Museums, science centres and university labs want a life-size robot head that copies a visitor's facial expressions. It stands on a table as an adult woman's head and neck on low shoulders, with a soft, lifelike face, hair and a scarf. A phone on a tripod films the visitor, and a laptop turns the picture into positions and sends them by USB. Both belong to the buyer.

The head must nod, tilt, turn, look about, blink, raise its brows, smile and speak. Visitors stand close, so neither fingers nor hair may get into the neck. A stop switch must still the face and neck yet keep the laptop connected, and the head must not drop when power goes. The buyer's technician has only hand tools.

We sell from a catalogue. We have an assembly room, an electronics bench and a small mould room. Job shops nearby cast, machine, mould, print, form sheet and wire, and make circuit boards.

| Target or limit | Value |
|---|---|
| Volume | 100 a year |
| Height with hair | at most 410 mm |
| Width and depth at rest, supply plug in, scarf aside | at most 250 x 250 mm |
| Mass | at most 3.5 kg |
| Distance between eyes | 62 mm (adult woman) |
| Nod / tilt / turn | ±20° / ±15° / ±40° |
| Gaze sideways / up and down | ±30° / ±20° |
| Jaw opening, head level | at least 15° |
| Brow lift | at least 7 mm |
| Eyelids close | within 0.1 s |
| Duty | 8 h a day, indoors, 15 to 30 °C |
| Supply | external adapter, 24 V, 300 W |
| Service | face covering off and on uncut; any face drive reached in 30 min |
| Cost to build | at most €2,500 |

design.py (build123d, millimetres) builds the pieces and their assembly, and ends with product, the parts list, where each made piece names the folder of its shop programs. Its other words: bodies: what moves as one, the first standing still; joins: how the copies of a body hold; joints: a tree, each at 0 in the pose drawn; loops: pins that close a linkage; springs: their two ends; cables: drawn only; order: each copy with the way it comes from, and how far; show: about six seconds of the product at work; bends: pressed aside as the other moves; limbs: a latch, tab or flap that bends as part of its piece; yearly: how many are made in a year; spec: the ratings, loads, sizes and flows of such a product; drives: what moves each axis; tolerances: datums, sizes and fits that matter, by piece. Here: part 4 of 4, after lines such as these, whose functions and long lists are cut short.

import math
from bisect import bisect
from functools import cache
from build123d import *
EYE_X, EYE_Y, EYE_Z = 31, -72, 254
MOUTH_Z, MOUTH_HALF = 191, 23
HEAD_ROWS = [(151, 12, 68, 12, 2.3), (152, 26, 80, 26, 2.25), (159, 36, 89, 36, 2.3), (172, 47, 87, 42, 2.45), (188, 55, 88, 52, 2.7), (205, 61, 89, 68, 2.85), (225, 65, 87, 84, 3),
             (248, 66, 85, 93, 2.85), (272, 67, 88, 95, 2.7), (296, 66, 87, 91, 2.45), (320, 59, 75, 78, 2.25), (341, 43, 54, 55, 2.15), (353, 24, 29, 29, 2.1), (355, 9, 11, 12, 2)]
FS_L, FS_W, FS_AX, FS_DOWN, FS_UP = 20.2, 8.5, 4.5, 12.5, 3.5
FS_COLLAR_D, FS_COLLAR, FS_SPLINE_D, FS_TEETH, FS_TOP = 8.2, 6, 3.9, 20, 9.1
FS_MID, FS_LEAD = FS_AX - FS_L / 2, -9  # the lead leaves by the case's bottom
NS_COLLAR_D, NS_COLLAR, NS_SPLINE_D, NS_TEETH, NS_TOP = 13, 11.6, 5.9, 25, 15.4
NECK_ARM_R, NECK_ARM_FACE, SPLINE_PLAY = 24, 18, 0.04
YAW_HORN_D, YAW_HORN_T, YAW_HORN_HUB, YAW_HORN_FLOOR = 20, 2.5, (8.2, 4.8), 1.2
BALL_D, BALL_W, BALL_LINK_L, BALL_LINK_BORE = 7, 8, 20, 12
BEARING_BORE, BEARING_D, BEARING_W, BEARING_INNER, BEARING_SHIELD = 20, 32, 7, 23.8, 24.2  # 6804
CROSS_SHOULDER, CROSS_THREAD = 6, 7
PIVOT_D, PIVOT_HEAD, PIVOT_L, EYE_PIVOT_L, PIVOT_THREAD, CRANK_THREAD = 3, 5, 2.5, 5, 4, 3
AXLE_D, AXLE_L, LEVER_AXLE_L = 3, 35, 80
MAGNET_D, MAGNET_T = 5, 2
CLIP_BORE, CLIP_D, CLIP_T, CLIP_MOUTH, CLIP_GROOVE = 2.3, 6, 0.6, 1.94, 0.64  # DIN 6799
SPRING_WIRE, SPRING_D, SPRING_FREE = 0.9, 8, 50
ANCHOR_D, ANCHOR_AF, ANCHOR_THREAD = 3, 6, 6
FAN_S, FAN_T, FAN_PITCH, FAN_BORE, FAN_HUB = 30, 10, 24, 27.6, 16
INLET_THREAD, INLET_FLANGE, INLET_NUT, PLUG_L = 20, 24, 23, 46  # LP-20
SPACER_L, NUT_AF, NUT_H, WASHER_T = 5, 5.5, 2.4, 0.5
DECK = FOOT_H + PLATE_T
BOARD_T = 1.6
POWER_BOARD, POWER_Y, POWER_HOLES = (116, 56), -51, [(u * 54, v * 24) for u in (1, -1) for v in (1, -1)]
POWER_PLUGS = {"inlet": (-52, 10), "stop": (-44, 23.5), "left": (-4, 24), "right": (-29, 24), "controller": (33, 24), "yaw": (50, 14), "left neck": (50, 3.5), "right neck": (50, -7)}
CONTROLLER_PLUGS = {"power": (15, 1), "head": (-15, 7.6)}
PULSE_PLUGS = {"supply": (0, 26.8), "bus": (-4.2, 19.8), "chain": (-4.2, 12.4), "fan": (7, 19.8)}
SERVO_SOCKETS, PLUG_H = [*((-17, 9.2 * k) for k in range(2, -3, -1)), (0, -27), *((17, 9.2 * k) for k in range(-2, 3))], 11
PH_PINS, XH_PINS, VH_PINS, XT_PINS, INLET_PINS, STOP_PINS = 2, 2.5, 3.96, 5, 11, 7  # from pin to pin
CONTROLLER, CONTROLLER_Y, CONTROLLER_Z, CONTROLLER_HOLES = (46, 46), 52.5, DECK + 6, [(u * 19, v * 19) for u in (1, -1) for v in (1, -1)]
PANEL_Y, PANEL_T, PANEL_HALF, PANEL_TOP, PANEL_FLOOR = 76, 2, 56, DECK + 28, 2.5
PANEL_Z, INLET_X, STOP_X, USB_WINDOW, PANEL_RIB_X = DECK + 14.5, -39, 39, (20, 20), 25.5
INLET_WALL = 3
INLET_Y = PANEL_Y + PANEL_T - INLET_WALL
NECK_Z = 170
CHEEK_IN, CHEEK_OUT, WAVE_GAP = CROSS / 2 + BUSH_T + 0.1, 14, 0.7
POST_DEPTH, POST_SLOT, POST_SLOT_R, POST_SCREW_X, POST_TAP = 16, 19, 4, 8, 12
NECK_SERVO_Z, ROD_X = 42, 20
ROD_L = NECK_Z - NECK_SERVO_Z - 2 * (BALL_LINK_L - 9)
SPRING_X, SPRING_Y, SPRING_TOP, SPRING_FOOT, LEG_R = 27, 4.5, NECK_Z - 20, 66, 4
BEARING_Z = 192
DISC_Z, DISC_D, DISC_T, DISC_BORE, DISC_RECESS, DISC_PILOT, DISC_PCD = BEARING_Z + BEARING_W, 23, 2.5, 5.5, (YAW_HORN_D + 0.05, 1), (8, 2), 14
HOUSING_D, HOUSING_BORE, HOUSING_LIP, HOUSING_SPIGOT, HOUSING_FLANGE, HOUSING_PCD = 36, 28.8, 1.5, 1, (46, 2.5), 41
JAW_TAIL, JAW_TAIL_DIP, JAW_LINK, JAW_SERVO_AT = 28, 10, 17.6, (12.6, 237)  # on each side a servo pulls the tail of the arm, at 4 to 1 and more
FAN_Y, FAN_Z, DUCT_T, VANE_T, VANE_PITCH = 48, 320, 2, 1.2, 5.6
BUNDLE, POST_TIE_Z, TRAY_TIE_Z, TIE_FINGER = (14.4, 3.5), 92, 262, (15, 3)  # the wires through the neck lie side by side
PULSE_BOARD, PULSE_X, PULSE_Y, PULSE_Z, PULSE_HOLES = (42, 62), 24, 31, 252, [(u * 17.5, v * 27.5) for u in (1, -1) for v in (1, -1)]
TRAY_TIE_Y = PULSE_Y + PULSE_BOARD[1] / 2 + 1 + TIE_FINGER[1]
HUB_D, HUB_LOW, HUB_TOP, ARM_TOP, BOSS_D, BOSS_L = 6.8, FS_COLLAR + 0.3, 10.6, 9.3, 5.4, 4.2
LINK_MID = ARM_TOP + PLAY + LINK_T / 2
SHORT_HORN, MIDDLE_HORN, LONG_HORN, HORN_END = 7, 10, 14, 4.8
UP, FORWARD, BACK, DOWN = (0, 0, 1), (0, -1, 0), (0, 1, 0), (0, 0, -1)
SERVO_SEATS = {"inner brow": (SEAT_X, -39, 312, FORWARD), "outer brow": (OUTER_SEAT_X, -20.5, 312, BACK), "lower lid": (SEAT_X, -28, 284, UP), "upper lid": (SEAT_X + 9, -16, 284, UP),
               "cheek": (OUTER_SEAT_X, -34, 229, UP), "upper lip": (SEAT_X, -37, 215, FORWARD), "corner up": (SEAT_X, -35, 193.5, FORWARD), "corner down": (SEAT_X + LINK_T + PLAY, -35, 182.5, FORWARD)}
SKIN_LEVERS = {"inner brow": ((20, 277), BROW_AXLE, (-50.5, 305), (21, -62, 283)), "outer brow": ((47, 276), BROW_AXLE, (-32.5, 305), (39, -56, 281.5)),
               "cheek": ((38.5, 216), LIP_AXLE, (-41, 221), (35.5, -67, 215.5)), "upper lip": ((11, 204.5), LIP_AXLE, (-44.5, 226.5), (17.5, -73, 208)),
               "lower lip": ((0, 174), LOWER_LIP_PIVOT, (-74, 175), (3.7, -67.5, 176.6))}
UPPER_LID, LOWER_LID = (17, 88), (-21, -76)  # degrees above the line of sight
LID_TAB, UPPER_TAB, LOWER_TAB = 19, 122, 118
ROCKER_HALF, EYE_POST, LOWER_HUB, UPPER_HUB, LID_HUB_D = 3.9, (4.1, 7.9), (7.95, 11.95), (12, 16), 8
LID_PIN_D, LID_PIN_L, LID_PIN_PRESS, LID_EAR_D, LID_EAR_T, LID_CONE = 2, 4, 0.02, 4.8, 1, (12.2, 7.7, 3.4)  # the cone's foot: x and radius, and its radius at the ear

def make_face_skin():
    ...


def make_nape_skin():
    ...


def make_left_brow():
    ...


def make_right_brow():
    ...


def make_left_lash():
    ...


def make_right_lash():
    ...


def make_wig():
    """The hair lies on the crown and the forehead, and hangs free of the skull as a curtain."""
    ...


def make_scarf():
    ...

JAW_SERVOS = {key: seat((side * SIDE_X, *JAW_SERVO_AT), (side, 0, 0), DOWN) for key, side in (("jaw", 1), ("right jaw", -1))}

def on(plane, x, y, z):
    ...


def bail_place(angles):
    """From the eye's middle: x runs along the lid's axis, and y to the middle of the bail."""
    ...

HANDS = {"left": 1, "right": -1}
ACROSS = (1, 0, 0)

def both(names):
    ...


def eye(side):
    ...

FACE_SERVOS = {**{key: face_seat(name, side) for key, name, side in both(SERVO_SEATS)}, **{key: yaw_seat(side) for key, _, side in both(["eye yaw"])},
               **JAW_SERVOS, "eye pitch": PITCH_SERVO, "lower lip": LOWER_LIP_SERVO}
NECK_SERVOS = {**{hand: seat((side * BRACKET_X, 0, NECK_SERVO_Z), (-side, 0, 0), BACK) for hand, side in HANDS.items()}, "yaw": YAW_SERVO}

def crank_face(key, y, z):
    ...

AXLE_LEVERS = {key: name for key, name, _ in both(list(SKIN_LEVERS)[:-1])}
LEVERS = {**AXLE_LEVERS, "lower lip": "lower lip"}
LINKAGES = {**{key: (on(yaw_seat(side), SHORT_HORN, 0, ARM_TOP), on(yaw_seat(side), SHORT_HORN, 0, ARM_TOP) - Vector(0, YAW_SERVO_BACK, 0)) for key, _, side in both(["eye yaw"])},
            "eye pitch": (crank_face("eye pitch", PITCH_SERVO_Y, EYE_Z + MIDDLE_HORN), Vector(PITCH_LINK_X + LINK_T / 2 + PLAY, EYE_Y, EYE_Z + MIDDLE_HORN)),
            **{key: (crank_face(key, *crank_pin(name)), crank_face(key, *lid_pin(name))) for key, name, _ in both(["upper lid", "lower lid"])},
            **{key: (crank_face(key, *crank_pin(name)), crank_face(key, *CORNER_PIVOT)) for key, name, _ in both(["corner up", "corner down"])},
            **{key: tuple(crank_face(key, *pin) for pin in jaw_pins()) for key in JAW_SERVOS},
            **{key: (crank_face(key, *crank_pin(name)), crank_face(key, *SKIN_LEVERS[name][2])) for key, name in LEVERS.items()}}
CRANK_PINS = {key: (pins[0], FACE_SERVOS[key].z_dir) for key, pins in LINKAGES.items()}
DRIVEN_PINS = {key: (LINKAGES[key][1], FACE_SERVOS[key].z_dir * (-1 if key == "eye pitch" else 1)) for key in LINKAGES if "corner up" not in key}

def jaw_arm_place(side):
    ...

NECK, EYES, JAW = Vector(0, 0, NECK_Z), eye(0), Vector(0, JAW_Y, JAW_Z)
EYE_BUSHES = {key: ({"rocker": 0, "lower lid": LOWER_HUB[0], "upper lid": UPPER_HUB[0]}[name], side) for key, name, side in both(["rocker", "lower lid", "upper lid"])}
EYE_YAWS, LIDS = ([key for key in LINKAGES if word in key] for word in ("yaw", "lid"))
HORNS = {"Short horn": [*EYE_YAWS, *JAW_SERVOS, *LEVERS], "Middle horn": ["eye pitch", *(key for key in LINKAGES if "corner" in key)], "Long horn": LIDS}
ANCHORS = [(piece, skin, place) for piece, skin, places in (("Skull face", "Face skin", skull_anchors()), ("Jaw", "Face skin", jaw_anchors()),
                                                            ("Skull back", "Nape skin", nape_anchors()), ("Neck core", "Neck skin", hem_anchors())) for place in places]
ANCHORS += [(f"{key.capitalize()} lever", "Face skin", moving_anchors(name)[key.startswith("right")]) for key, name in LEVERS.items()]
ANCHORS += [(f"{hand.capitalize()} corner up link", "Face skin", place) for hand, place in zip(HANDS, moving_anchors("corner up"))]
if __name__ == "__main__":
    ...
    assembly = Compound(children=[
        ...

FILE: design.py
        make_face_skin(),  # Face skin-1
        make_nape_skin(),  # Nape skin-1
        make_left_brow(),  # Left brow-1
        make_right_brow(),  # Right brow-1
        make_left_lash(),  # Left lashes-1
        make_right_lash(),  # Right lashes-1
        make_wig(),  # Wig-1
        make_scarf(),  # Scarf-1
    ])


# ---- The product
def copies(piece, *numbers):
    return [f"{piece}-{n}" for n in numbers]


def every(piece, count):
    return copies(piece, *range(1, count + 1))


def named(piece, table, key):
    return f"{piece}-{list(table).index(key) + 1}"


def xyz(point):
    return [round(v, 3) for v in point]


def made(name, material, finish):
    return {name: {"folder": name.lower().replace(" ", "_"), "material": material, "finish": finish}}


def printed(material, *names):
    return {key: value for name in names for key, value in made(name, material, "white plastic").items()}


def standard(size, *names):
    return {name: {"bought": size} for name in names}


def unit(bought, material, finish, grams, *threads):
    return {"bought": bought, "material": material, "finish": finish, "grams": grams, **({"threads": list(threads)} if threads else {})}


def thread(male, d, pitch, start, end):
    return {"male": male, "d": d, "pitch": pitch, "from": list(start), "to": list(end)}


def hand_of(key):
    return key.split()[0] if key.split()[0] in HANDS else None


def by_hand(key, piece=None):
    """The copy of a piece that the left and the right side share."""
    return named(piece, HANDS, hand_of(key)) if hand_of(key) else f"{piece}-1"


def job(key):
    return key.split(" ", 1)[1] if hand_of(key) else key


def case_of(key):
    return named("Face servo", FACE_SERVOS, key)


def output_of(key):
    return named("Face servo output", FACE_SERVOS, key)


def ears_of(key):
    n = 2 * list(FACE_SERVOS).index(key)
    return copies("Ear screw", n + 1, n + 2)


def horn_of(key):
    return next(named(piece, keys, key) for piece, keys in HORNS.items() if key in keys)


def lever_of(key):
    return f"{key.capitalize()} lever-1"


def anchored(*pieces):
    """These pieces, with the magnets and the skin anchors in their sockets."""
    return [f"{piece}-1" for piece in pieces] + [f"{part}-{n}" for n, (piece, _, _) in enumerate(ANCHORS, 1) if piece in pieces for part in ("Magnet", "Skin anchor")]


def bail_of(key):
    return named("Lid bail", LIDS, key)


def turning(key):
    return [output_of(key), horn_of(key), named("Horn screw", FACE_SERVOS, key)]


def link_of(key):
    if key in AXLE_LEVERS:
        return named("Lever link", AXLE_LEVERS, key)
    return f"{key.capitalize()} link-1" if key.endswith("corner up") else by_hand(key, f"{job(key).capitalize()} link")


def crank_pin_of(key):
    return named("Crank pin", CRANK_PINS, key)


def link_pin_of(key):
    return named("Link pin", DRIVEN_PINS, key)


def bush_of(key):
    return named("Eye bush", EYE_BUSHES, key)


def fixed(*keys):
    return [copy for key in keys for copy in (case_of(key), *ears_of(key))]


def hinge(name, base, at, axis, travel=None, moves=None):
    return {"name": name, "type": "hinge", "on": base, "moves": moves or name, "at": xyz(at), "axis": xyz(axis), **({"range": list(travel)} if travel else {})}


def put(names, way=None, travel=30):
    return {"put": [names] if isinstance(names, str) else names, **({"from": xyz(way), "travel": travel} if way is not None else {})}


def led(names, *path):
    return {"put": [names] if isinstance(names, str) else names, "path": [xyz(move) for move in path]}


SKIN, HAIR = "#f0c3aa rubber", "#47281d fabric"
FACE_SERVO = "hobby servo sub-micro 6 g, coreless, metal gears, 6 V, 0.36 N m"
NECK_SERVO = "hobby servo standard 65 g, digital, 270 deg, 3.2 N m"
BALL_LINK, FAN = "ball link M3, nylon socket with 7 mm brass ball", "fan with brushless motor, 30 x 30 x 10, 5 V 0.5 W, 7 m3/h"
STOP = "rectangular rocker switch 21 x 15, cut-out 19.2 x 13, 1-pole, 10 A"
PIVOT_THREADS = thread(True, 2, -0.8, (0, 0, 0), (0, 0, -PIVOT_THREAD))
PIECES = {
    **made("Base plate", "aluminium 6061-T6", "aluminium"), **made("Servo bracket", "mild steel S235", "zinc steel"), **made("Neck post", "aluminium 6061-T6", "aluminium"),
    **made("Neck cross", "aluminium 6061-T6", "aluminium"), **made("Yaw disc", "aluminium 6061-T6", "aluminium"), **made("Bearing housing", "aluminium 6061-T6", "aluminium"),
    **made("Shoulder shell", "PA12", "white paint"), **made("Face skin", "silicone", SKIN), **made("Nape skin", "silicone", SKIN), **made("Neck skin", "silicone", SKIN),
    **made("Tongue", "silicone", "#c9686c rubber"),
    **printed("PA12", "Neck platform", "Rear panel", "Head base", "Face frame", "Board tray", "Skull face", "Skull back", "Skull cap", "Jaw", "Eye frame", "Eye rocker", "Eye cradle",
              "Left eye carrier", "Right eye carrier", *(f"{name} link" for name in ("Eye yaw", "Eye pitch", "Upper lid", "Lower lid", "Left corner up", "Right corner up", "Corner down", "Jaw", "Lever", "Lower lip")),
              "Neck core", "Jaw arm", "Jaw lever", *(f"{key.capitalize()} lever" for key in LEVERS)),
    **made("Skin anchor", "free-cutting steel 11SMnPb30", "nickel"), **made("Pivot plate", "stainless steel 304", "steel"), **made("Lid bail", "spring steel", "steel"),
    **made("Eyeball", "resin", "white paint"), **made("Iris", "resin", "#24140f paint"), **made("Upper teeth", "resin", "#f4f0e6 plastic"), **made("Lower teeth", "resin", "#f4f0e6 plastic"),
    **{key: value for name, _, _ in both(["upper lid", "lower lid"]) for key, value in made(name.capitalize(), "PA12", "#e9b79d paint").items()},
    **{key: value for name in ("Power board", "Controller board", "Pulse board") for key, value in made(name, "FR4", "green plastic").items()},
    **standard("ISO4762 M3x6", "Neck servo screw", "Neck arm screw"), **standard("ISO4762 M3x8", "Foot screw", "Bracket screw"), **standard("ISO4762 M3x12", "Ball screw", "Power board screw"),
    **standard("ISO4762 M4x16", "Post screw"), **standard("ISO7045 M2x5", "Horn screw"), **standard("TAPPING 2x6", "Ear screw", "Axle screw"),
    **standard("TAPPING 2.2x6.5", "Controller screw", "Pulse board screw", "Pivot plate screw"), **standard(f"MAGNET {MAGNET_D}x{MAGNET_T}", "Magnet"), **standard(f"ISO2338 {LID_PIN_D}x{LID_PIN_L}", "Lid pin"),
    **standard("TAPPING 2.2x8", "Housing screw", "Eye frame screw", "Rocker screw", "Upper teeth screw", "Lower teeth screw", "Jaw screw", "Tray screw"),
    **standard("ISO4032 M3", "Lock nut", "Lug nut", "Jaw nut"), **standard("ISO7089 M3", "Washer", "Lug washer", "Jaw washer", "Yaw servo washer"),
    **standard("TAPPING 2.9x9.5", "Yaw servo screw", "Frame screw", "Skull screw", "Back screw", "Cap screw"),
    **standard("TAPPING 2.9x19", "Disc screw"), **standard("TAPPING 2.9x16", "Forehead screw", "Panel screw", "Shell screw", "Core screw", "Fan screw"), **standard("BEARING 6804", "Bearing inner ring", "Bearing outer ring"),
    **standard(f"ROD M3x{ROD_L}", "Push rod"), **standard("ISO4762 M3x20", "Lug bolt"), **standard(f"DIN6799 {CLIP_BORE}", "Axle clip"),
    "Wave washer": unit(f"wave spring washer 4.2 x 7 x 0.1, free height 1.2, 10 N at {WAVE_GAP}", "spring steel", "steel", 0.02),
    **{name: unit(f"hinge pin {AXLE_D} x {length}, hardened and ground, grooved at both ends", "steel", "steel", grams) for name, length, grams in (("Eye axle", AXLE_L, 1.9), ("Lever axle", LEVER_AXLE_L, 4.4))},
    "Anchor stud": unit("grooved anchor stud M3, 15 long", "steel", "steel", 2.5, thread(True, 3, 0.5, (0, 0, 0), (0, 0, -ANCHOR_THREAD))),
    "Balance spring": unit(f"extension spring with crossed eyes, wire {SPRING_WIRE}, outside {SPRING_D}, free length {SPRING_FREE}, 0.45 N/mm, initial tension 2 N", "spring steel", "steel", 4.7),
    **{name: unit(f"aluminium horn, 20-tooth spline, M2 hole at {r} mm", "aluminium", "aluminium", grams, thread(False, 2, 0.4, (r, 0, ARM_TOP), (r, 0, HUB_LOW)))
       for name, r, grams in zip(HORNS, (SHORT_HORN, MIDDLE_HORN, LONG_HORN), (0.5, 0.65, 0.8))},
    "Foot": unit("rubber foot 12 x 6, screw hole M3, 3 kg", "rubber", "black rubber", 0.5),
    "Spacer": unit("aluminium round spacer M3 x 5, plain, outside 6", "aluminium", "aluminium", 0.3),
    "Neck servo": unit(NECK_SERVO, "plastic", "black plastic", 63.8),
    "Neck servo output": unit(NECK_SERVO, "steel", "steel", 1.2, thread(False, 3, 0.5, (0, 0, NS_TOP), (0, 0, NS_TOP - 5))),
    "Neck arm": unit("aluminium horn, 25-tooth spline, M3 hole at 24 mm", "aluminium", "aluminium", 3.1, thread(False, 3, 0.5, (NECK_ARM_R, 0, NECK_ARM_FACE), (NECK_ARM_R, 0, NECK_ARM_FACE - 4))),
    "Yaw horn": unit(f"round aluminium horn {YAW_HORN_D}, 25-tooth spline, four holes on {DISC_PCD}", "aluminium", "aluminium", 2),
    "Ball link": unit(BALL_LINK, "PA6", "black plastic", 0.6, thread(False, 3, 0.5, (BALL_LINK_L, 0, 0), (BALL_LINK_L - BALL_LINK_BORE + 1, 0, 0))),
    "Link ball": unit(BALL_LINK, "brass", "brass", 1.2),
    **dict.fromkeys(("Cross bush", "Jaw bush"), unit("flanged plain bush 4 x 5.5 x 4, flange 9.5, plastic", "plastic", "grey plastic", 0.1)),
    **dict.fromkeys(("Cross screw", "Jaw pivot"), unit("shoulder screw 4 x 6, M3, 12.9", "steel", "blackened steel", 1.8, thread(True, 3, 0.5, (0, 0, -1.5), (0, 0, -CROSS_THREAD)))),
    **dict.fromkeys(("Eye bush", "Leg bush"), unit("plain brass bush 3 x 5 x 4", "brass", "brass", 0.4)),
    "Face servo": unit(FACE_SERVO, "plastic", "black plastic", 5.8),
    "Face servo output": unit(FACE_SERVO, "steel", "brass", 0.3, thread(False, 2, 0.4, (0, 0, FS_TOP), (0, 0, FS_TOP - 4.4))),
    "Crank pin": unit(f"shoulder screw 3 x {PIVOT_L}, M2", "steel", "steel", 0.4, thread(True, 2, 0.4, (0, 0, 0), (0, 0, -CRANK_THREAD))),
    **{name: unit(f"shoulder screw for plastics, shoulder 3 x {length}, thread 2 x 4", "steel", "steel", grams, PIVOT_THREADS)
       for name, length, grams in (("Link pin", PIVOT_L, 0.4), ("Eye pivot", EYE_PIVOT_L, 0.55), ("Lip pivot", EYE_PIVOT_L, 0.55))},
    "Converter": unit("step-down module TDK-Lambda i6A4W020A033V-001, 9 to 53 V in, 3.3 to 15 V out, 20 A", "plastic", "black plastic", 15),
    "Inlet": unit("round panel socket LP-20, M20, keyed, 2 pins, 20 A", "zinc", "chrome", 19, thread(True, INLET_THREAD, 1, (0, 0, 0), (0, 0, 13))),
    "Inlet nut": unit("panel nut M20 x 1", "brass", "chrome", 2.4, thread(False, INLET_THREAD, 1, (0, 0, INLET_WALL), (0, 0, INLET_WALL + 2))),
    "Supply plug": unit("round cable plug LP-20 with M20 ring, keyed, 2 contacts, 20 A", "zinc", "chrome", 40, thread(False, INLET_THREAD, 1, (0, 0, 5.5), (0, 0, 13))),
    "Stop switch": unit(STOP, "plastic", "black plastic", 3.4), "Stop rocker": unit(STOP, "plastic", "red plastic", 0.8),
    "Fan": unit(FAN, "plastic", "black plastic", 5.2), "Fan rotor": unit(FAN, "plastic", "black plastic", 3.6),
    **{name: {**unit(f"cable tie 2.5 x {length}, nylon, 80 N", "PA6", "white plastic", grams), "flexible": True} for name, length, grams in (("Post tie", 160, 0.3), ("Tray tie", 100, 0.2))},
    "Wig": unit("bob wig with fringe, synthetic fibre on an elastic net cap", "fabric", HAIR, 150),
    "Scarf": unit("woven scarf with tassels, 1.6 m", "fabric", "#d4121f fabric", 120),
    **{f"{hand} brow": unit(f"false eyebrow, fibre on lace, {hand.lower()}", "fabric", "#7a5240 fabric", 0.1) for hand in ("Left", "Right")},
    **{f"{hand} lashes": unit(f"strip of false lashes, {hand.lower()}", "fabric", "#1b1412 fabric", 0.1) for hand in ("Left", "Right")},
}

ON_FRAME = [key for key, _, _ in both(SERVO_SEATS)] + ["eye pitch"]
TRIM = ["Left brow-1", "Right brow-1", "Left lashes-1", "Right lashes-1"]
BODIES = {
    "base": ["Base plate-1"],
    "stop rocker": ["Stop rocker-1"],
    "cross": ["Neck cross-1", *every("Cross screw", 4)],
    "platform": ["Neck platform-1", *copies("Cross bush", 3, 4), *every("Wave washer", 2), *copies("Link ball", 2, 4), *every("Lug bolt", 2), *every("Lug washer", 4), *every("Lug nut", 2),
                 *every("Leg bush", 2), "Bearing inner ring-1", "Yaw disc-1", "Yaw horn-1", *every("Disc screw", 4), "Neck servo output-3"],
    "head": ["Head base-1", "Bearing outer ring-1", "Bearing housing-1", *every("Housing screw", 4), "Neck servo-3", *every("Yaw servo washer", 4), *every("Yaw servo screw", 4), "Face frame-1", *every("Frame screw", 4),
             *fixed(*ON_FRAME, *JAW_SERVOS), *every("Jaw pivot", 2), *every("Jaw washer", 2), *every("Jaw nut", 2), *every("Axle clip", 6), *every("Lever axle", 2),
             *every("Pivot plate", 2), *every("Lid pin", 2), *every("Pivot plate screw", 4),
             "Eye frame-1", *every("Eye frame screw", 2), "Eye axle-1", *every("Axle screw", 3), "Upper teeth-1", *every("Upper teeth screw", 2), "Board tray-1", *every("Tray screw", 3), "Tray tie-1",
             *every("Pulse board", 2), *every("Pulse board screw", 8), *anchored("Skull face", "Skull back"), *every("Skull screw", 2), "Forehead screw-1", *every("Back screw", 4), "Skull cap-1",
             *every("Cap screw", 3), "Fan-1", *every("Fan screw", 4), "Face skin-1", "Nape skin-1", *TRIM, "Wig-1"],
    "fan": ["Fan rotor-1"],
    "jaw": [*anchored("Jaw"), "Lip pivot-1", "Jaw lever-1", "Jaw arm-1", *every("Jaw bush", 2), *map(link_pin_of, JAW_SERVOS), *every("Jaw screw", 4), "Lower teeth-1", *every("Lower teeth screw", 2), "Tongue-1", *fixed("lower lip")],
    "eye pitch": ["Eye rocker-1", *every("Eye bush", 2), "Eye cradle-1", *every("Rocker screw", 2), *every("Eye pivot", 2), *fixed(*EYE_YAWS), link_pin_of("eye pitch")],
    **{key: anchored(f"{key.capitalize()} lever") + [link_pin_of(key)] for key in LEVERS},
    **{f"{key} crank": [*turning(key), crank_pin_of(key)] for key in LINKAGES},
    **{f"{key} link": anchored(f"{key.capitalize()} link") + [link_pin_of(key.replace("up", "down"))] if key.endswith("corner up") else [link_of(key)] for key in LINKAGES},
    **{key: [f"{key.capitalize()}-1", bush_of(key), bail_of(key), link_pin_of(key)] for key in LIDS},
}
# RTV silicone adhesive bonds brows, lashes, the primed bails and the primed head of each anchor to the skin; nothing bonds a skin to the robot
# Every machine screw goes in with medium threadlocker
JOINS = [["Jaw bush-1", "Jaw lever-1", "press"], ["Jaw bush-2", "Jaw arm-1", "press"],
         *([bush_of(key), f"{key.capitalize()}-1" if key in LIDS else "Eye rocker-1", "press"] for key in EYE_BUSHES),
         *([bush, "Neck post-1" if k < 2 else "Neck platform-1", "press"] for k, bush in enumerate(every("Cross bush", 4))), *([copy, "Neck platform-1", "press"] for copy in every("Leg bush", 2)),
         ["Stop switch-1", "Rear panel-1", "snap"], ["Tongue-1", "Lower teeth-1", "snap"], *([bail_of(key), f"{key.capitalize()}-1", "snap"] for key in LIDS),
         *([f"Lid pin-{n}", f"Pivot plate-{n}", "press"] for n in (1, 2)),
         ["Post tie-1", "Neck post-1", "tie"], ["Tray tie-1", "Board tray-1", "tie"], *([copy, "Power board-1", "solder"] for copy in every("Converter", 3)),
         *([copy, "Face skin-1", "glue"] for copy in TRIM), ["Wig-1", "Skull cap-1", "glue"], ["Scarf-1", "Shoulder shell-1", "rests"]]
for n, (piece, skin, _) in enumerate(ANCHORS, 1):
    JOINS += [[f"Magnet-{n}", f"{piece}-1", "glue"], [f"Skin anchor-{n}", f"Magnet-{n}", "magnet"]]
    if piece in ("Skull face", "Skull back", "Neck core"):
        JOINS.append([f"{skin}-1", f"Skin anchor-{n}", "snap"])

# Travel in degrees. About x, plus turns the front down. The controller keeps each upper lid above its lower lid and lowers it with the gaze.
# It opens the jaw no further than 55 less the nod, the roll and half the yaw, which keeps it off the neck's post and core.
# Horns go on at the centre pulse, and what is left of a spline's tooth is stored as trim before the skin goes on. At 330 Hz a pulse step is 0.07 degrees.
# A brow rises 8 mm and drops 3, a cheek and the upper lip rise 5, the lower lip drops 5.5; each stroke takes 42 to 76 degrees of its servo, and the horn's throw bounds it.
TRAVEL = {"neck pitch": (-25, 25), "neck roll": (-20, 20), "neck yaw": (-45, 45), "jaw": (0, 20), "eye pitch": (-25, 25), "eye yaw": (-35, 35), "upper lid": (-13, 37), "lower lid": (-15, 5),
          "inner brow": (-11, 4), "outer brow": (-15, 6), "cheek": (-17, 7), "upper lip": (-12, 4), "lower lip": (-2.5, 8.5), "corner up": (-30, 30), "corner down": (-30, 30)}
JOINTS = [hinge("neck pitch", "base", NECK, ACROSS, TRAVEL["neck pitch"], "cross"), hinge("neck roll", "cross", NECK, BACK, TRAVEL["neck roll"], "platform"),
          hinge("neck yaw", "platform", (0, 0, BEARING_Z + BEARING_W / 2), UP, TRAVEL["neck yaw"], "head"), hinge("jaw", "head", JAW, ACROSS, TRAVEL["jaw"]),
          hinge("eye pitch", "head", EYES, ACROSS, TRAVEL["eye pitch"]), hinge("fan", "head", (0, FAN_Y, FAN_Z - FAN_T / 2), UP),
          hinge("stop rocker", "base", (STOP_X, PANEL_Y + PANEL_T + 1, PANEL_Z), DOWN, (0, 20))]
LOOPS = []
for n, (hand, side) in enumerate(HANDS.items(), 1):
    BODIES[f"{hand} neck crank"] = [f"Neck servo output-{n}", f"Neck arm-{n}", f"Neck arm screw-{n}", f"Link ball-{2 * n - 1}", f"Ball screw-{n}"]
    BODIES[f"{hand} push rod"] = [f"Push rod-{n}", *copies("Ball link", 2 * n - 1, 2 * n), *copies("Lock nut", 2 * n - 1, 2 * n)]
    BODIES[f"{hand} eye yaw"] = [f"{hand.capitalize()} eye carrier-1", f"Eyeball-{n}", f"Iris-{n}", link_pin_of(f"{hand} eye yaw")]
    JOINS += [[f"Eyeball-{n}", f"{hand.capitalize()} eye carrier-1", "glue"], [f"Iris-{n}", f"Eyeball-{n}", "glue"]]
    JOINTS += [hinge(f"{hand} neck crank", "base", on(NECK_SERVOS[hand], 0, 0, NS_COLLAR), ACROSS),
               {**hinge(f"{hand} push rod", f"{hand} neck crank", (side * ROD_X, NECK_ARM_R, NECK_SERVO_Z), UP), "type": "ball"},
               hinge(f"{hand} eye yaw", "eye pitch", eye(side), UP, TRAVEL["eye yaw"]),
               *(hinge(f"{hand} {name}", "head", (side * sum(span) / 2, EYE_Y, EYE_Z), ACROSS, TRAVEL[name]) for name, span in (("upper lid", UPPER_HUB), ("lower lid", LOWER_HUB)))]
    LOOPS.append({"between": [f"{hand} push rod", "platform"], "at": [side * ROD_X, NECK_ARM_R, NECK_Z], "type": "ball"})
RIDES = {**dict.fromkeys(EYE_YAWS, "eye pitch"), "lower lip": "jaw"}
for key, name in LEVERS.items():
    JOINTS.append(hinge(key, RIDES.get(key, "head"), crank_face(key, *SKIN_LEVERS[name][1]) - FACE_SERVOS[key].z_dir * BOSS_L / 2, ACROSS, TRAVEL[name]))
for key, (start, end) in LINKAGES.items():
    axis, lift = UP if key in EYE_YAWS else ACROSS, FACE_SERVOS[key].z_dir * (LINK_MID - ARM_TOP)
    JOINTS += [hinge(f"{key} crank", RIDES.get(key, "head"), on(FACE_SERVOS[key], 0, 0, FS_COLLAR), axis, TRAVEL[job(key)] if "corner" in key else None),
               hinge(f"{key} link", f"{key} crank", start + lift, axis)]
    if key in DRIVEN_PINS:
        LOOPS.append({"between": [f"{key} link", "jaw" if key in JAW_SERVOS else key.replace("down", "up link")], "at": xyz(DRIVEN_PINS[key][0] + DRIVEN_PINS[key][1] * (LINK_MID - ARM_TOP)), "axis": list(axis)})


def leverage(key):
    """How many degrees a skin lever's servo turns, at the least, for one of the lever."""
    crank, pin = LINKAGES[key]
    return math.floor(10 * (pin - crank_face(key, *SKIN_LEVERS[job(key)][1])).cross((pin - crank).normalized()).length / SHORT_HORN) / 10


# A servo is rated at a third of its stall torque. The lids' horns are shorter than their tabs, and those of the jaw and the skin levers than their tails.
# The jaw's two servos pull together, each with its own trim. Pitch and roll share two servos; the controller limits the neck's speed.
FACE_STALL, FACE_SPEED, NECK_STALL, NECK_SPEED = 0.36, 1000, 3.2, 90
JAW_RATIO = JAW_TAIL / SHORT_HORN
JAW_STALL = round(len(JAW_SERVOS) * JAW_RATIO * FACE_STALL, 2)
GEARING = {**{key: 1 for key in FACE_SERVOS if key not in JAW_SERVOS}, **{key: leverage(key) for key in LEVERS}}
DRIVES = [{"joint": f"{key} crank" if "corner" in key else key, "by": [case_of(key), output_of(key)], "rated": round(ratio * FACE_STALL / 3, 2), "peak": round(ratio * FACE_STALL, 2),
           "speed": round(FACE_SPEED * LONG_HORN / LID_TAB if key in LIDS else FACE_SPEED / ratio)} for key, ratio in GEARING.items()]
DRIVES += [{"joint": "jaw", "by": [case_of("jaw"), output_of("jaw")], "rated": round(JAW_STALL / 3, 2), "peak": JAW_STALL, "speed": round(FACE_SPEED / JAW_RATIO)},
           {"joint": "neck pitch", "by": ["Neck servo-1", "Neck servo output-1"], "rated": 2.1, "peak": 2 * NECK_STALL, "speed": NECK_SPEED, "with": "neck roll"},
           {"joint": "neck roll", "by": ["Neck servo-2", "Neck servo output-2"], "rated": 1.7, "peak": round(2 * NECK_STALL * ROD_X / NECK_ARM_R, 1), "speed": NECK_SPEED, "with": "neck pitch"},
           {"joint": "neck yaw", "by": ["Neck servo-3", "Neck servo output-3"], "rated": 1.05, "peak": NECK_STALL, "speed": NECK_SPEED},
           {"joint": "fan", "by": ["Fan-1", "Fan rotor-1"], "rated": 0.0002, "peak": 0.0004, "speed": 48000}]


def servo_steps(key):
    way = FACE_SERVOS[key].z_dir * (-1 if key == "eye pitch" else 1)
    return [put([case_of(key), output_of(key)], way), put(ears_of(key), way, 10)]


def horn_steps(key):
    way, sideways = FACE_SERVOS[key].z_dir, {"eye pitch": (0, -60, 0), "lower lip": (0, 0, 30)}
    return [led(horn_of(key), way * 4, sideways[key]) if key in sideways else put(horn_of(key), way), put(named("Horn screw", FACE_SERVOS, key), way, 8)]


def anchor_steps(piece):
    """The anchors stand in their sockets when a new skin is buttoned over them, so that they set in its true places."""
    return [put(f"{piece}-1"), *(put(f"{part}-{n}", -place.z_dir, 8) for n, (owner, _, place) in enumerate(ANCHORS, 1) if owner == piece for part in ("Magnet", "Skin anchor"))]


def link_steps(key):
    return screwed(link_of(key), FACE_SERVOS[key].z_dir, 20, [crank_pin_of(key), link_pin_of(key)])


def jaw_pivot_steps(n, arm, way):
    return [put(f"Jaw nut-{n}", -Vector(way), 8), put(f"Jaw washer-{n}", way, 10), group(f"jaw side {n}", put(arm), put(f"Jaw bush-{n}", way, 10)),
            *screwed(f"@jaw side {n}", way, 20, f"Jaw pivot-{n}")]


def screwed(part, way, travel, screws, screw_way=None):
    return [put(part, way, travel), put(screws, way if screw_way is None else screw_way, 20)]


def group(name, *steps):
    return {"group": name, "steps": [one for step in steps for one in (step if isinstance(step, list) else [step])]}


LEFT, RIGHT = ACROSS, (-1, 0, 0)
UPPER_LIDS, LOWER_LIDS = LIDS[:2], LIDS[2:]
ORDER = [put("Base plate-1"), *screwed(every("Foot", 4), DOWN, 20, every("Foot screw", 4)),
         group("post", put("Neck post-1"), led("Cross bush-1", (-5, 0, 0), (0, 0, 20)), led("Cross bush-2", (5, 0, 0), (0, 0, 20)), put("Neck cross-1", UP),
               put("Cross screw-1", LEFT, 20), put("Cross screw-2", RIGHT, 20), put("Anchor stud-1", LEFT, 10), put("Anchor stud-2", RIGHT, 10)),
         *screwed("@post", UP, 30, every("Post screw", 2), DOWN),
         group("platform", put("Neck platform-1"), led("Cross bush-3", (0, -5, 0), (0, 0, -20)), led("Cross bush-4", (0, 5, 0), (0, 0, -20)), put("Leg bush-1", LEFT, 10), put("Leg bush-2", RIGHT, 10)),
         put("@platform", UP), *screwed("Wave washer-1", BACK, 10, "Cross screw-3"), *screwed("Wave washer-2", FORWARD, 10, "Cross screw-4")]
for n, (hand, side) in enumerate(HANDS.items(), 1):
    inward, outward, four = (-side, 0, 0), (side, 0, 0), range(4 * n - 3, 4 * n + 1)
    ORDER += [group(f"{hand} rod", put(f"Push rod-{n}"), *([put(f"Lock nut-{k}", way, 15), put([f"Ball link-{k}", f"Link ball-{k}"], way, 15)] for k, way in ((2 * n - 1, DOWN), (2 * n, UP)))),
              group(f"{hand} neck drive", put(f"Servo bracket-{n}"), put([f"Neck servo-{n}", f"Neck servo output-{n}"], UP, 30),
                    *screwed(copies("Washer", *four), inward, 15, copies("Neck servo screw", *four)),
                    *screwed(f"Neck arm-{n}", inward, 10, f"Neck arm screw-{n}"), *screwed(f"@{hand} rod", inward, 10, f"Ball screw-{n}")),
              put(f"Lug washer-{n}", outward, 10), *screwed(f"@{hand} neck drive", outward, 70, copies("Bracket screw", 2 * n - 1, 2 * n), UP), put(f"Lug bolt-{n}", outward, 25),
              *(led(copy, Vector(inward) * 4, (0, 20, 0)) for copy in (f"Lug washer-{n + 2}", f"Lug nut-{n}")), put(f"Balance spring-{n}", outward, 15)]
ORDER += [group("power", put("Power board-1"), put(every("Converter", 3), UP, 20)), put(every("Spacer", 4), UP, 10), *screwed("@power", UP, 10, every("Power board screw", 4)),
          group("rear panel", put("Rear panel-1"), led("Inlet-1", (0, -13.5, 0), (0, 0, 30)), put("Inlet nut-1", BACK, 20), put(["Stop switch-1", "Stop rocker-1"], BACK),
                led("Controller board-1", (0, -3, 0), (0, 0, 30)), put(every("Controller screw", 4), UP, 20)),
          *screwed("@rear panel", BACK, 60, every("Panel screw", 2), DOWN), {"put": ["Post tie-1"], "in_place": "tied"},
          group("neck core", anchor_steps("Neck core")), led("@neck core", (0, 0, 15), (0, 2, 0), (0, 0, 180)), put(every("Core screw", 2), DOWN, 20),
          *screwed("Shoulder shell-1", UP, 220, every("Shell screw", 4), DOWN), put("Neck skin-1", UP, 170),
          group("bearing", put("Bearing housing-1"), put(["Bearing inner ring-1", "Bearing outer ring-1"], UP, 15)),
          group("head base", put("Head base-1"), *screwed("@bearing", DOWN, 10, every("Housing screw", 4)),
                *(servo_steps(key) + horn_steps(key) for key in JAW_SERVOS), jaw_pivot_steps(1, "Jaw lever-1", LEFT), jaw_pivot_steps(2, "Jaw arm-1", RIGHT),
                *(screwed(link_of(key), plane.z_dir, 10, [crank_pin_of(key), link_pin_of(key)]) for key, plane in JAW_SERVOS.items())),
          put("@head base", UP), put("Yaw disc-1", UP, 60), *screwed("Yaw horn-1", UP, 60, every("Disc screw", 4)),
          # The yaw servo floats 0.8 each way on its screws, and has centred itself in the horn before they are tightened.
          put(["Neck servo-3", "Neck servo output-3"], UP, 50), *screwed(every("Yaw servo washer", 4), UP, 10, every("Yaw servo screw", 4)),
          *screwed("Board tray-1", UP, 20, every("Tray screw", 3)), *screwed(every("Pulse board", 2), UP, 20, every("Pulse board screw", 8)), {"put": ["Tray tie-1"], "in_place": "tied"},
          group("eyes", put("Eye cradle-1"), *(servo_steps(key) + horn_steps(key) for key in EYE_YAWS),
                *screwed(["Left eye carrier-1", "Right eye carrier-1"], UP, 10, every("Eye pivot", 2)),
                *screwed(every("Eye yaw link", 2), UP, 10, [pin(key) for key in EYE_YAWS for pin in (crank_pin_of, link_pin_of)]), put(every("Eyeball", 2), FORWARD, 20), put(every("Iris", 2), FORWARD, 10)),
          *(group(key, put(f"{key.capitalize()}-1"), put(bush_of(key), -FACE_SERVOS[key].z_dir, 10), put(bail_of(key), Plane(bail_place(UPPER_LID if key in UPPER_LIDS else LOWER_LID)).y_dir, 10)) for key in LIDS),
          *(group(f"{hand} pivot", put(f"Pivot plate-{n}"), put(f"Lid pin-{n}", (side, 0, 0), 8)) for n, (hand, side) in enumerate(HANDS.items(), 1)),
          *(group(key, anchor_steps(f"{key.capitalize()} lever")) for key in LEVERS), *(group(f"{hand} corner up", anchor_steps(f"{hand.capitalize()} corner up link")) for hand in HANDS),
          group("rocker", put("Eye rocker-1"), put("Eye bush-1", LEFT, 10), put("Eye bush-2", RIGHT, 10), *screwed(link_of("eye pitch"), RIGHT, 10, link_pin_of("eye pitch"))),
          group("eye unit", put("Eye frame-1"), put("@rocker", UP), *screwed("Eye axle-1", LEFT, 40, "Axle screw-1", UP),
                *([put(f"@{key}", FACE_SERVOS[key].z_dir, 30), *screwed(link_of(key), FACE_SERVOS[key].z_dir, 10, link_pin_of(key))] for key in LOWER_LIDS),
                *(led(f"@{key}", FACE_SERVOS[key].z_dir * 6, (0, -20, 30)) for key in UPPER_LIDS), put(every("Axle clip", 2), BACK, 10),
                *(screwed(f"@{hand} pivot", (side, 0, 0), 10, copies("Pivot plate screw", n, n + 2)) for n, (hand, side) in enumerate(HANDS.items(), 1)),
                *screwed("@eyes", BACK, 60, every("Rocker screw", 2), UP)),
          group("face", put("Face frame-1"), put(every("Lever axle", 2), LEFT, 70), put("Axle screw-2", FORWARD, 10), put("Axle screw-3", UP, 10),
                *(servo_steps(key) for key in ON_FRAME), *(horn_steps(key) for key in ON_FRAME),
                *screwed("@eye unit", FORWARD, 80, every("Eye frame screw", 2)),
                *([put(crank_pin_of(key), FACE_SERVOS[key].z_dir, 7)] for key in (*LOWER_LIDS, "eye pitch")),
                *(link_steps(key) for key in UPPER_LIDS),
                *(screwed(f"@{key}" if key.endswith("up") else link_of(key), FACE_SERVOS[key].z_dir, 20, crank_pin_of(key)) for key in LINKAGES if "corner" in key),
                *(put(link_pin_of(key), FACE_SERVOS[key].z_dir, 10) for key in DRIVEN_PINS if "corner" in key),
                *([put(f"@{key}", FACE_SERVOS[key].z_dir, 50), *link_steps(key)] for key in sorted(AXLE_LEVERS, key=lambda key: abs(FACE_SERVOS[key].origin.X))),
                put(copies("Axle clip", 3, 4, 5, 6), BACK, 8), *screwed("Upper teeth-1", DOWN, 10, every("Upper teeth screw", 2))),
          *screwed("@face", FORWARD, 40, every("Frame screw", 4), BACK),
          group("jaw", anchor_steps("Jaw"), led([case_of("lower lip"), output_of("lower lip")], (13, 0, 0), (0, 0, 40)), put(ears_of("lower lip"), LEFT, 8),
                horn_steps("lower lip"), *screwed("@lower lip", UP, 20, "Lip pivot-1", LEFT), led(link_of("lower lip"), (3, 0, 0), (0, 0, 30)),
                put([crank_pin_of("lower lip"), link_pin_of("lower lip")], LEFT, 8), *screwed("Lower teeth-1", UP, 10, every("Lower teeth screw", 2)), put("Tongue-1", UP, 10)),
          put("@jaw", Plane(jaw_arm_place(1)).x_dir, 25), put(copies("Jaw screw", 1, 2), LEFT, 20), put(copies("Jaw screw", 3, 4), RIGHT, 20),
          group("skull face", anchor_steps("Skull face")), *screwed("@skull face", FORWARD, 100, [*every("Skull screw", 2), "Forehead screw-1"], BACK), put("Face skin-1", FORWARD, 110),
          group("skull back", anchor_steps("Skull back")), *screwed("@skull back", BACK, 100, every("Back screw", 4)), put("Nape skin-1", BACK, 80),
          group("cap", put("Skull cap-1"), *screwed(["Fan-1", "Fan rotor-1"], DOWN, 30, every("Fan screw", 4))), *screwed("@cap", UP, 60, every("Cap screw", 3)),
          put(TRIM, FORWARD, 10), put("Wig-1", UP, 240), {"put": ["Scarf-1"], "in_place": "tied"}, put("Supply plug-1", BACK)]


def cable(d, finish, *corners):
    """Runs straight from corner to corner (body, point) and rounds each one."""
    bodies, points = [body for body, _ in corners], [Vector(point) for _, point in corners]
    ways = [(b - a).normalized() for a, b in zip(points, points[1:])]
    through = [[bodies[0], xyz(points[0]), xyz(ways[0])]]
    for body, point, before, after in zip(bodies[1:], points[1:], ways, ways[1:]):
        run = max(3.3 * d * math.tan(math.radians(before.get_angle(after)) / 2), d)
        through += [[body, xyz(point - before * run), xyz(before)], [body, xyz(point + after * run), xyz(after)]]
    return {"d": d, "finish": finish, "through": through + [[bodies[-1], xyz(points[-1]), xyz(ways[-1])]]}


def wires(d, colours, *corners, start=None, end):
    """A lead of several wires side by side; start and end are the steps from one terminal to the next."""
    bodies, points = [body for body, _ in corners], [Vector(point) for _, point in corners]
    lead = []
    for k, colour in enumerate(colours):
        place = k - (len(colours) - 1) / 2
        shift = Vector(math.copysign(1, end[0]), -1, 1) * 0.75 * d * place
        run = [point + shift for point in points]
        for tip, inner, step in ((0, 1, start), (-1, -2, end)):
            way = (points[inner] - points[tip]).normalized()
            aside = Vector(step) * place if step else shift - way * shift.dot(way)
            run[tip] = points[tip] + aside
            if not step:
                run[inner] = points[inner] + aside
            elif way.Z > 0.99:
                run[inner] = above(run[tip], run[inner].Z)
        lead.append(cable(d, f"{colour} plastic", *zip(bodies, run)))
    return lead


def along(body, *points):
    return [(body, point) for point in points]


def on_power(name, high=PLUG_H):
    return Vector(*POWER_PLUGS[name], high) + Vector(0, POWER_Y, DECK + SPACER_L + BOARD_T)


def on_controller(name):
    return Vector(*CONTROLLER_PLUGS[name], PLUG_H - 3) + Vector(0, CONTROLLER_Y, CONTROLLER_Z + BOARD_T)


def on_pulse(side, x, y, high=PLUG_H - 3):
    return Vector(side * (PULSE_X + x), PULSE_Y + side * y, PULSE_Z + BOARD_T + high)


def above(point, z):
    return Vector(point.X, point.Y, z)


def servo_leads(hand, side):
    """Each face servo's lead leaves the case's bottom and runs along the slot in the frame to its socket."""
    rise = lambda x, y=-28: [(x, y, 242.5), (x, -16, 242.5)]
    jaw = along("head", (16, 12.6, 228), (16, -5, 228))
    routes = {f"{hand} corner down": along("head", (3, -44, 182.5), (1.8, -28, 182.5), (7.1, -28, 208), *rise(7.1)),
              f"{hand} corner up": along("head", (1, -44, 193.5), (1.4, -28, 193.5), (5.7, -28, 212), *rise(5.7)),
              f"{hand} cheek": along("head", (4.3, -34, 238), *rise(4.3, -34)),
              f"{hand} upper lip": along("head", (0.8, -46, 215), (1.4, -28, 215), (2.9, -28, 224), *rise(2.9)),
              f"{hand} eye yaw": along("eye pitch", (22, -51, 228.8), (16, -51, 228.8), (11, -51, 233.5), (5, -51, 233.5)) + along("head", (1.5, -46, 223), (1.5, -31, 223), *rise(1.5, -31)),
              **({"lower lip": along("jaw", (-18.4, -58.5, 167), (-18.4, -56, 173), (-16, -44, 172)) + along("head", (-10, -32, 173), (0, -35, 174), (0, -35, 203), (0, -28, 203), *rise(0), (0, -16, 276), (0, -2, 276)),
                  "jaw": jaw} if side > 0 else {"eye pitch": along("head", (29, -19, 254), (24, -4, 254)), "right jaw": jaw}),
              f"{hand} upper lid": along("head", (5, -16, 293), (5, -4, 293)),
              f"{hand} lower lid": along("head", (1, -28, 293), (1, -28, 303.4), (3, -4, 303.4)),
              f"{hand} outer brow": along("head", (6, -11.5, 312), (6, 4, 312)),
              f"{hand} inner brow": along("head", (0.7, -48, 312), (0.7, -48, 306), (4.5, 4, 306))}
    leads = []
    for k, ((key, route), (x, y)) in enumerate(zip(routes.items(), SERVO_SOCKETS)):
        route = [(route[0][0], on(FACE_SERVOS[key], FS_LEAD, 0, -FS_DOWN)), *((body, Vector(side * u, v, w)) for body, (u, v, w) in route)]
        socket, lane = on_pulse(side, x, y), 268 + 1.5 * k
        climb = [above(route[-1][1], lane)] if route[-1][1].Z < lane else []
        pins = (0, -side * math.copysign(PH_PINS, x), 0) if x else (-side * PH_PINS, 0, 0)
        leads += wires(0.6, SERVO_LEAD, *route, *along("head", *climb, *to_plug(socket, lane)), end=pins)
    return leads


def up_the_neck(x):
    """From the tie on the post, behind the platform's lugs, to the tie on the tray: bows in the neck and in the skull give slack for the neck's travel."""
    post, tray = (POST_DEPTH + BUNDLE[1]) / 2, TRAY_TIE_Y + BUNDLE[1] / 2
    return (along("base", (x, post, POST_TIE_Z - 12), (x, post, POST_TIE_Z + 7), (x, 34, 112), (x, 12, 132), (x, 34, 146), (x, 34, 164)) + along("platform", (x, 33, 186))
            + along("head", (x, 46.5, 195), (x, 68, 217), (x, 49, 230), (x, 80, 240), (x, tray, TRAY_TIE_Z - 9), (x, tray, TRAY_TIE_Z + 12)))


def to_plug(point, high):
    return [above(point, high), point]


PAIR, SERVO_LEAD, I2C, RIBBON = ("red", "black"), ("brown", "red", "orange"), ("black", "blue", "red", "yellow"), ("red", *["grey"] * 9)
XH_X, XH_Y, VH_X = (XH_PINS, 0, 0), (0, XH_PINS, 0), (VH_PINS, 0, 0)
CABLES = [*servo_leads("left", 1), *servo_leads("right", -1),
          *wires(2.2, PAIR, *along("base", (INLET_X, INLET_Y - 13.5, PANEL_Z), (-36, 40, 26), (-35, 8, 23), (-35, -19, 25), (-35, -23, 46), *to_plug(on_power("inlet"), 46)),
                 start=(INLET_PINS, 0, 0), end=(0, XT_PINS, 0)),
          *wires(1.1, ("red", "red"), *along("base", (STOP_X + STOP_PINS / 2, PANEL_Y - 18, PANEL_Z), (36, 40, 26), (35, 0, 22), (16, -14, 24), (-16, -16, 52), (-26, -28, 54), *to_plug(on_power("stop", 8), 52)),
                 start=(STOP_PINS, 0, 0), end=XH_X),
          *wires(1, RIBBON, *along("base", *to_plug(on_power("controller", 8), 52)[::-1], (19, -22, 56), (19, 8, 56), (9, 15, 66), (9, 28, 66), *to_plug(on_controller("power"), 52)), start=XH_X, end=XH_Y),
          *wires(1.1, I2C, *along("base", *to_plug(on_controller("head"), 48)[::-1], (-5.4, 26, 68)), *up_the_neck(-5.4), *along("head", (-5.4, 62, 294), *to_plug(on_pulse(1, *PULSE_PLUGS["bus"]), 294)),
                 start=XH_Y, end=XH_X),
          *wires(1.1, I2C, *along("head", *to_plug(on_pulse(1, *PULSE_PLUGS["chain"]), 303)[::-1], *to_plug(on_pulse(-1, *PULSE_PLUGS["bus"]), 303)), start=XH_X, end=(-XH_PINS, 0, 0)),
          *wires(1.1, SERVO_LEAD, *along("head", (9, 30.3, 240), (9, 38, 240), (14, 70, 242), (15, 70, 274)), *up_the_neck(5.4)[::-1], *along("base", (18, 12, 76), (19, -8, 72), (19, -26, 64), *to_plug(on_power("yaw"), 52)), end=VH_X),
          *wires(1.1, SERVO_LEAD, *along("base", (62, -10.1, NECK_SERVO_Z), (62, -40, NECK_SERVO_Z), *to_plug(on_power("left neck"), NECK_SERVO_Z)), end=VH_X),
          *wires(1.1, SERVO_LEAD, *along("base", (-62, -10.1, NECK_SERVO_Z), (-62, -51, NECK_SERVO_Z), (0, -54, NECK_SERVO_Z), *to_plug(on_power("right neck"), 40)), end=VH_X),
          *wires(0.9, PAIR, *along("head", (FAN_S / 2, FAN_Y, FAN_Z - 2), (24, FAN_Y, FAN_Z - 2), *to_plug(on_pulse(1, *PULSE_PLUGS["fan"]), 290)), end=XH_X),
          cable(6, "black rubber", *along("base", (INLET_X, INLET_Y + PLUG_L, PANEL_Z), (INLET_X, 155, 26), (-50, 222, 3), (-66, 270, 3), (-92, 308, 3))),
          cable(3.6, "black rubber", *along("base", (0, PANEL_Y, PANEL_Z - 0.5), (0, 120, 26), (-20, 165, 1.8), (-64, 194, 1.8), (-95, 250, 1.8), (-132, 278, 1.8)))]
for hand, side in HANDS.items():
    CABLES += wires(2, PAIR, *along("base", *to_plug(on_power(hand), 48)[::-1], (side * 18, -20, 62), (side * 18, -4, 74), (side * 18, 14, 74)), *up_the_neck(side * 1.8),
                    *along("head", (side * 12, 72, 290), *to_plug(on_pulse(side, *PULSE_PLUGS["supply"], PLUG_H), 290)), start=(XT_PINS, 0, 0), end=(side * XT_PINS, 0, 0))


def pair(**moves):
    return {f"{hand} {name.replace('_', ' ')}": value for name, value in moves.items() for hand in HANDS}


product = {
    "name": "Expression-mirroring android head",
    "yearly": 100,
    "pieces": PIECES,
    "bodies": BODIES,
    "joins": JOINS,
    "joints": JOINTS,
    "loops": LOOPS,
    "drives": DRIVES,
    "springs": [{"copy": f"Balance spring-{n}", "from": ["base", [side * SPRING_X, SPRING_Y, SPRING_FOOT - ANCHOR_D / 2]], "to": ["platform", [side * SPRING_X, SPRING_Y, SPRING_TOP - AXLE_D / 2]]}
                for n, side in enumerate(HANDS.values(), 1)],
    "limbs": [{"name": "chin", "of": "Face skin-1", "box": [[-70, -125, HEAD_ROWS[0][0] - 1], [70, 0, MOUTH_Z]], "at": xyz(JAW), "axis": list(ACROSS), "range": list(TRAVEL["jaw"])}],
    # Face, nape and neck skin are seamed with RTV silicone into one closed gaiter, which stretches, twists and folds between the head and the neck core.
    "bends": [["Face skin-1", copy] for copy in ("Jaw-1", "Scarf-1", *(lever_of(f"{hand} upper lip") for hand in HANDS),
                                                 *(f"Skin anchor-{n}" for n, (piece, _, _) in enumerate(ANCHORS, 1) if piece.endswith("lever")))],
    "tolerances": {"Bearing housing": {"datums": [[HOUSING_BORE / 2 + 0.8, 0, 0], [BEARING_D / 2, 0, BEARING_W / 2]], "features": [{"at": [BEARING_D / 2, 0, BEARING_W / 2], "size": "H7", "ra": 1.6}]},
                   "Yaw disc": {"datums": [[DISC_D / 2 - 0.8, 0, 0], [BEARING_BORE / 2, 0, -BEARING_W / 2]], "features": [{"at": [BEARING_BORE / 2, 0, -BEARING_W / 2], "size": "js7", "ra": 1.6}]}},
    # Supply: a 24 V, 12.5 A adapter, through the inlet and an XT30 plug to the power board's 15 A fuse. With all 25 servos stalled it gives 11.5 A.
    # Logic, ahead of the stop switch: 24 V by the ten-wire ribbon to the controller board, whose 5 V, 0.5 A regulator, behind a diode that blocks the USB's supply, also feeds the fan by the four-wire I2C lead.
    # The stop switch, on its red pair, holds the power board's main transistors on; open, it cuts the three drive rails, each a 20 A converter, and leaves the logic running:
    #   6 V, left, 15 A fuse, by XT30 plugs and an AWG 18 silicone pair: left pulse board, the nine left face servos, the jaw's left one and the lower lip's, 11 x 1.3 A stalled;
    #   6 V, right, likewise: right pulse board, the nine right face servos, the jaw's right one and the eye pitch's, 11 x 1.3 A stalled;
    #   7.4 V, neck: the two rod servos and the yaw servo, 3 x 4 A stalled, each on a JST VH socket with a 5 A fuse, pulsed by the controller through the ribbon.
    # Stall: a shunt and a monitor report each neck servo's current through the ribbon. At over 2 A for 2 s, or over 1.4 A for 20 s, the controller drops ENABLE, which turns all three converters off;
    #   its watchdog does the same. Each face servo has a keyed JST PH socket and a resettable fuse that holds 0.5 A and is sure to open at 1 A, under its 1.3 A of stall.
    # The pulse chips make 3.3 V from their rail, and are set up anew after a stop.
    # Each servo has its driver and its potentiometer inside, and no brake. The laptop's USB cable reaches the controller through the rear panel.
    # The right pulse board has its address link shut. The leads of the eye yaw, lip, mouth corner and neck yaw servos have extensions.
    "cables": CABLES,
    # Service: with the head off the table and the screws under the base plate out, the rear panel draws out with the controller; with the neck skin's hem turned up, the shell lifts 70 up the neck over the power board and the neck servos.
    # Face and nape skin pull off their magnets and, with the bails, off the lids, and roll down the neck uncut. With cap and back off, three screws from behind free the skull's face, and bare every face servo.
    "order": ORDER,
    "show": [{"move": {"neck yaw": -30, "neck roll": 6, **pair(eye_yaw=-25)}, "seconds": 1},
             {"move": pair(upper_lid=32, lower_lid=-5), "seconds": 0.25}, {"move": pair(upper_lid=0, lower_lid=0), "seconds": 0.25},
             {"move": {"neck yaw": 20, "neck roll": -10, **pair(eye_yaw=20, cheek=-14, upper_lip=-7, corner_up_crank=-20, corner_down_crank=20)}, "seconds": 1.3},
             {"move": {"neck yaw": 0, "neck roll": 0, "neck pitch": -12, "eye pitch": 12, "lower lip": 6, "jaw": 7, "chin": 7,
                       **pair(eye_yaw=0, upper_lid=-10, inner_brow=-10, outer_brow=-13, cheek=0, corner_up_crank=0, corner_down_crank=0)}, "seconds": 1.2},
             {"move": {"neck pitch": 12, "eye pitch": -14, "lower lip": 0, "jaw": 0, "chin": 0, **pair(upper_lid=0, inner_brow=0, outer_brow=0, upper_lip=0)}, "seconds": 1.1},
             {"move": {"neck pitch": 0, "eye pitch": 0, "fan": 720}, "seconds": 0.9}],
    "spec": {"grams": 3000, "volts": 24, "watts": 300},
}
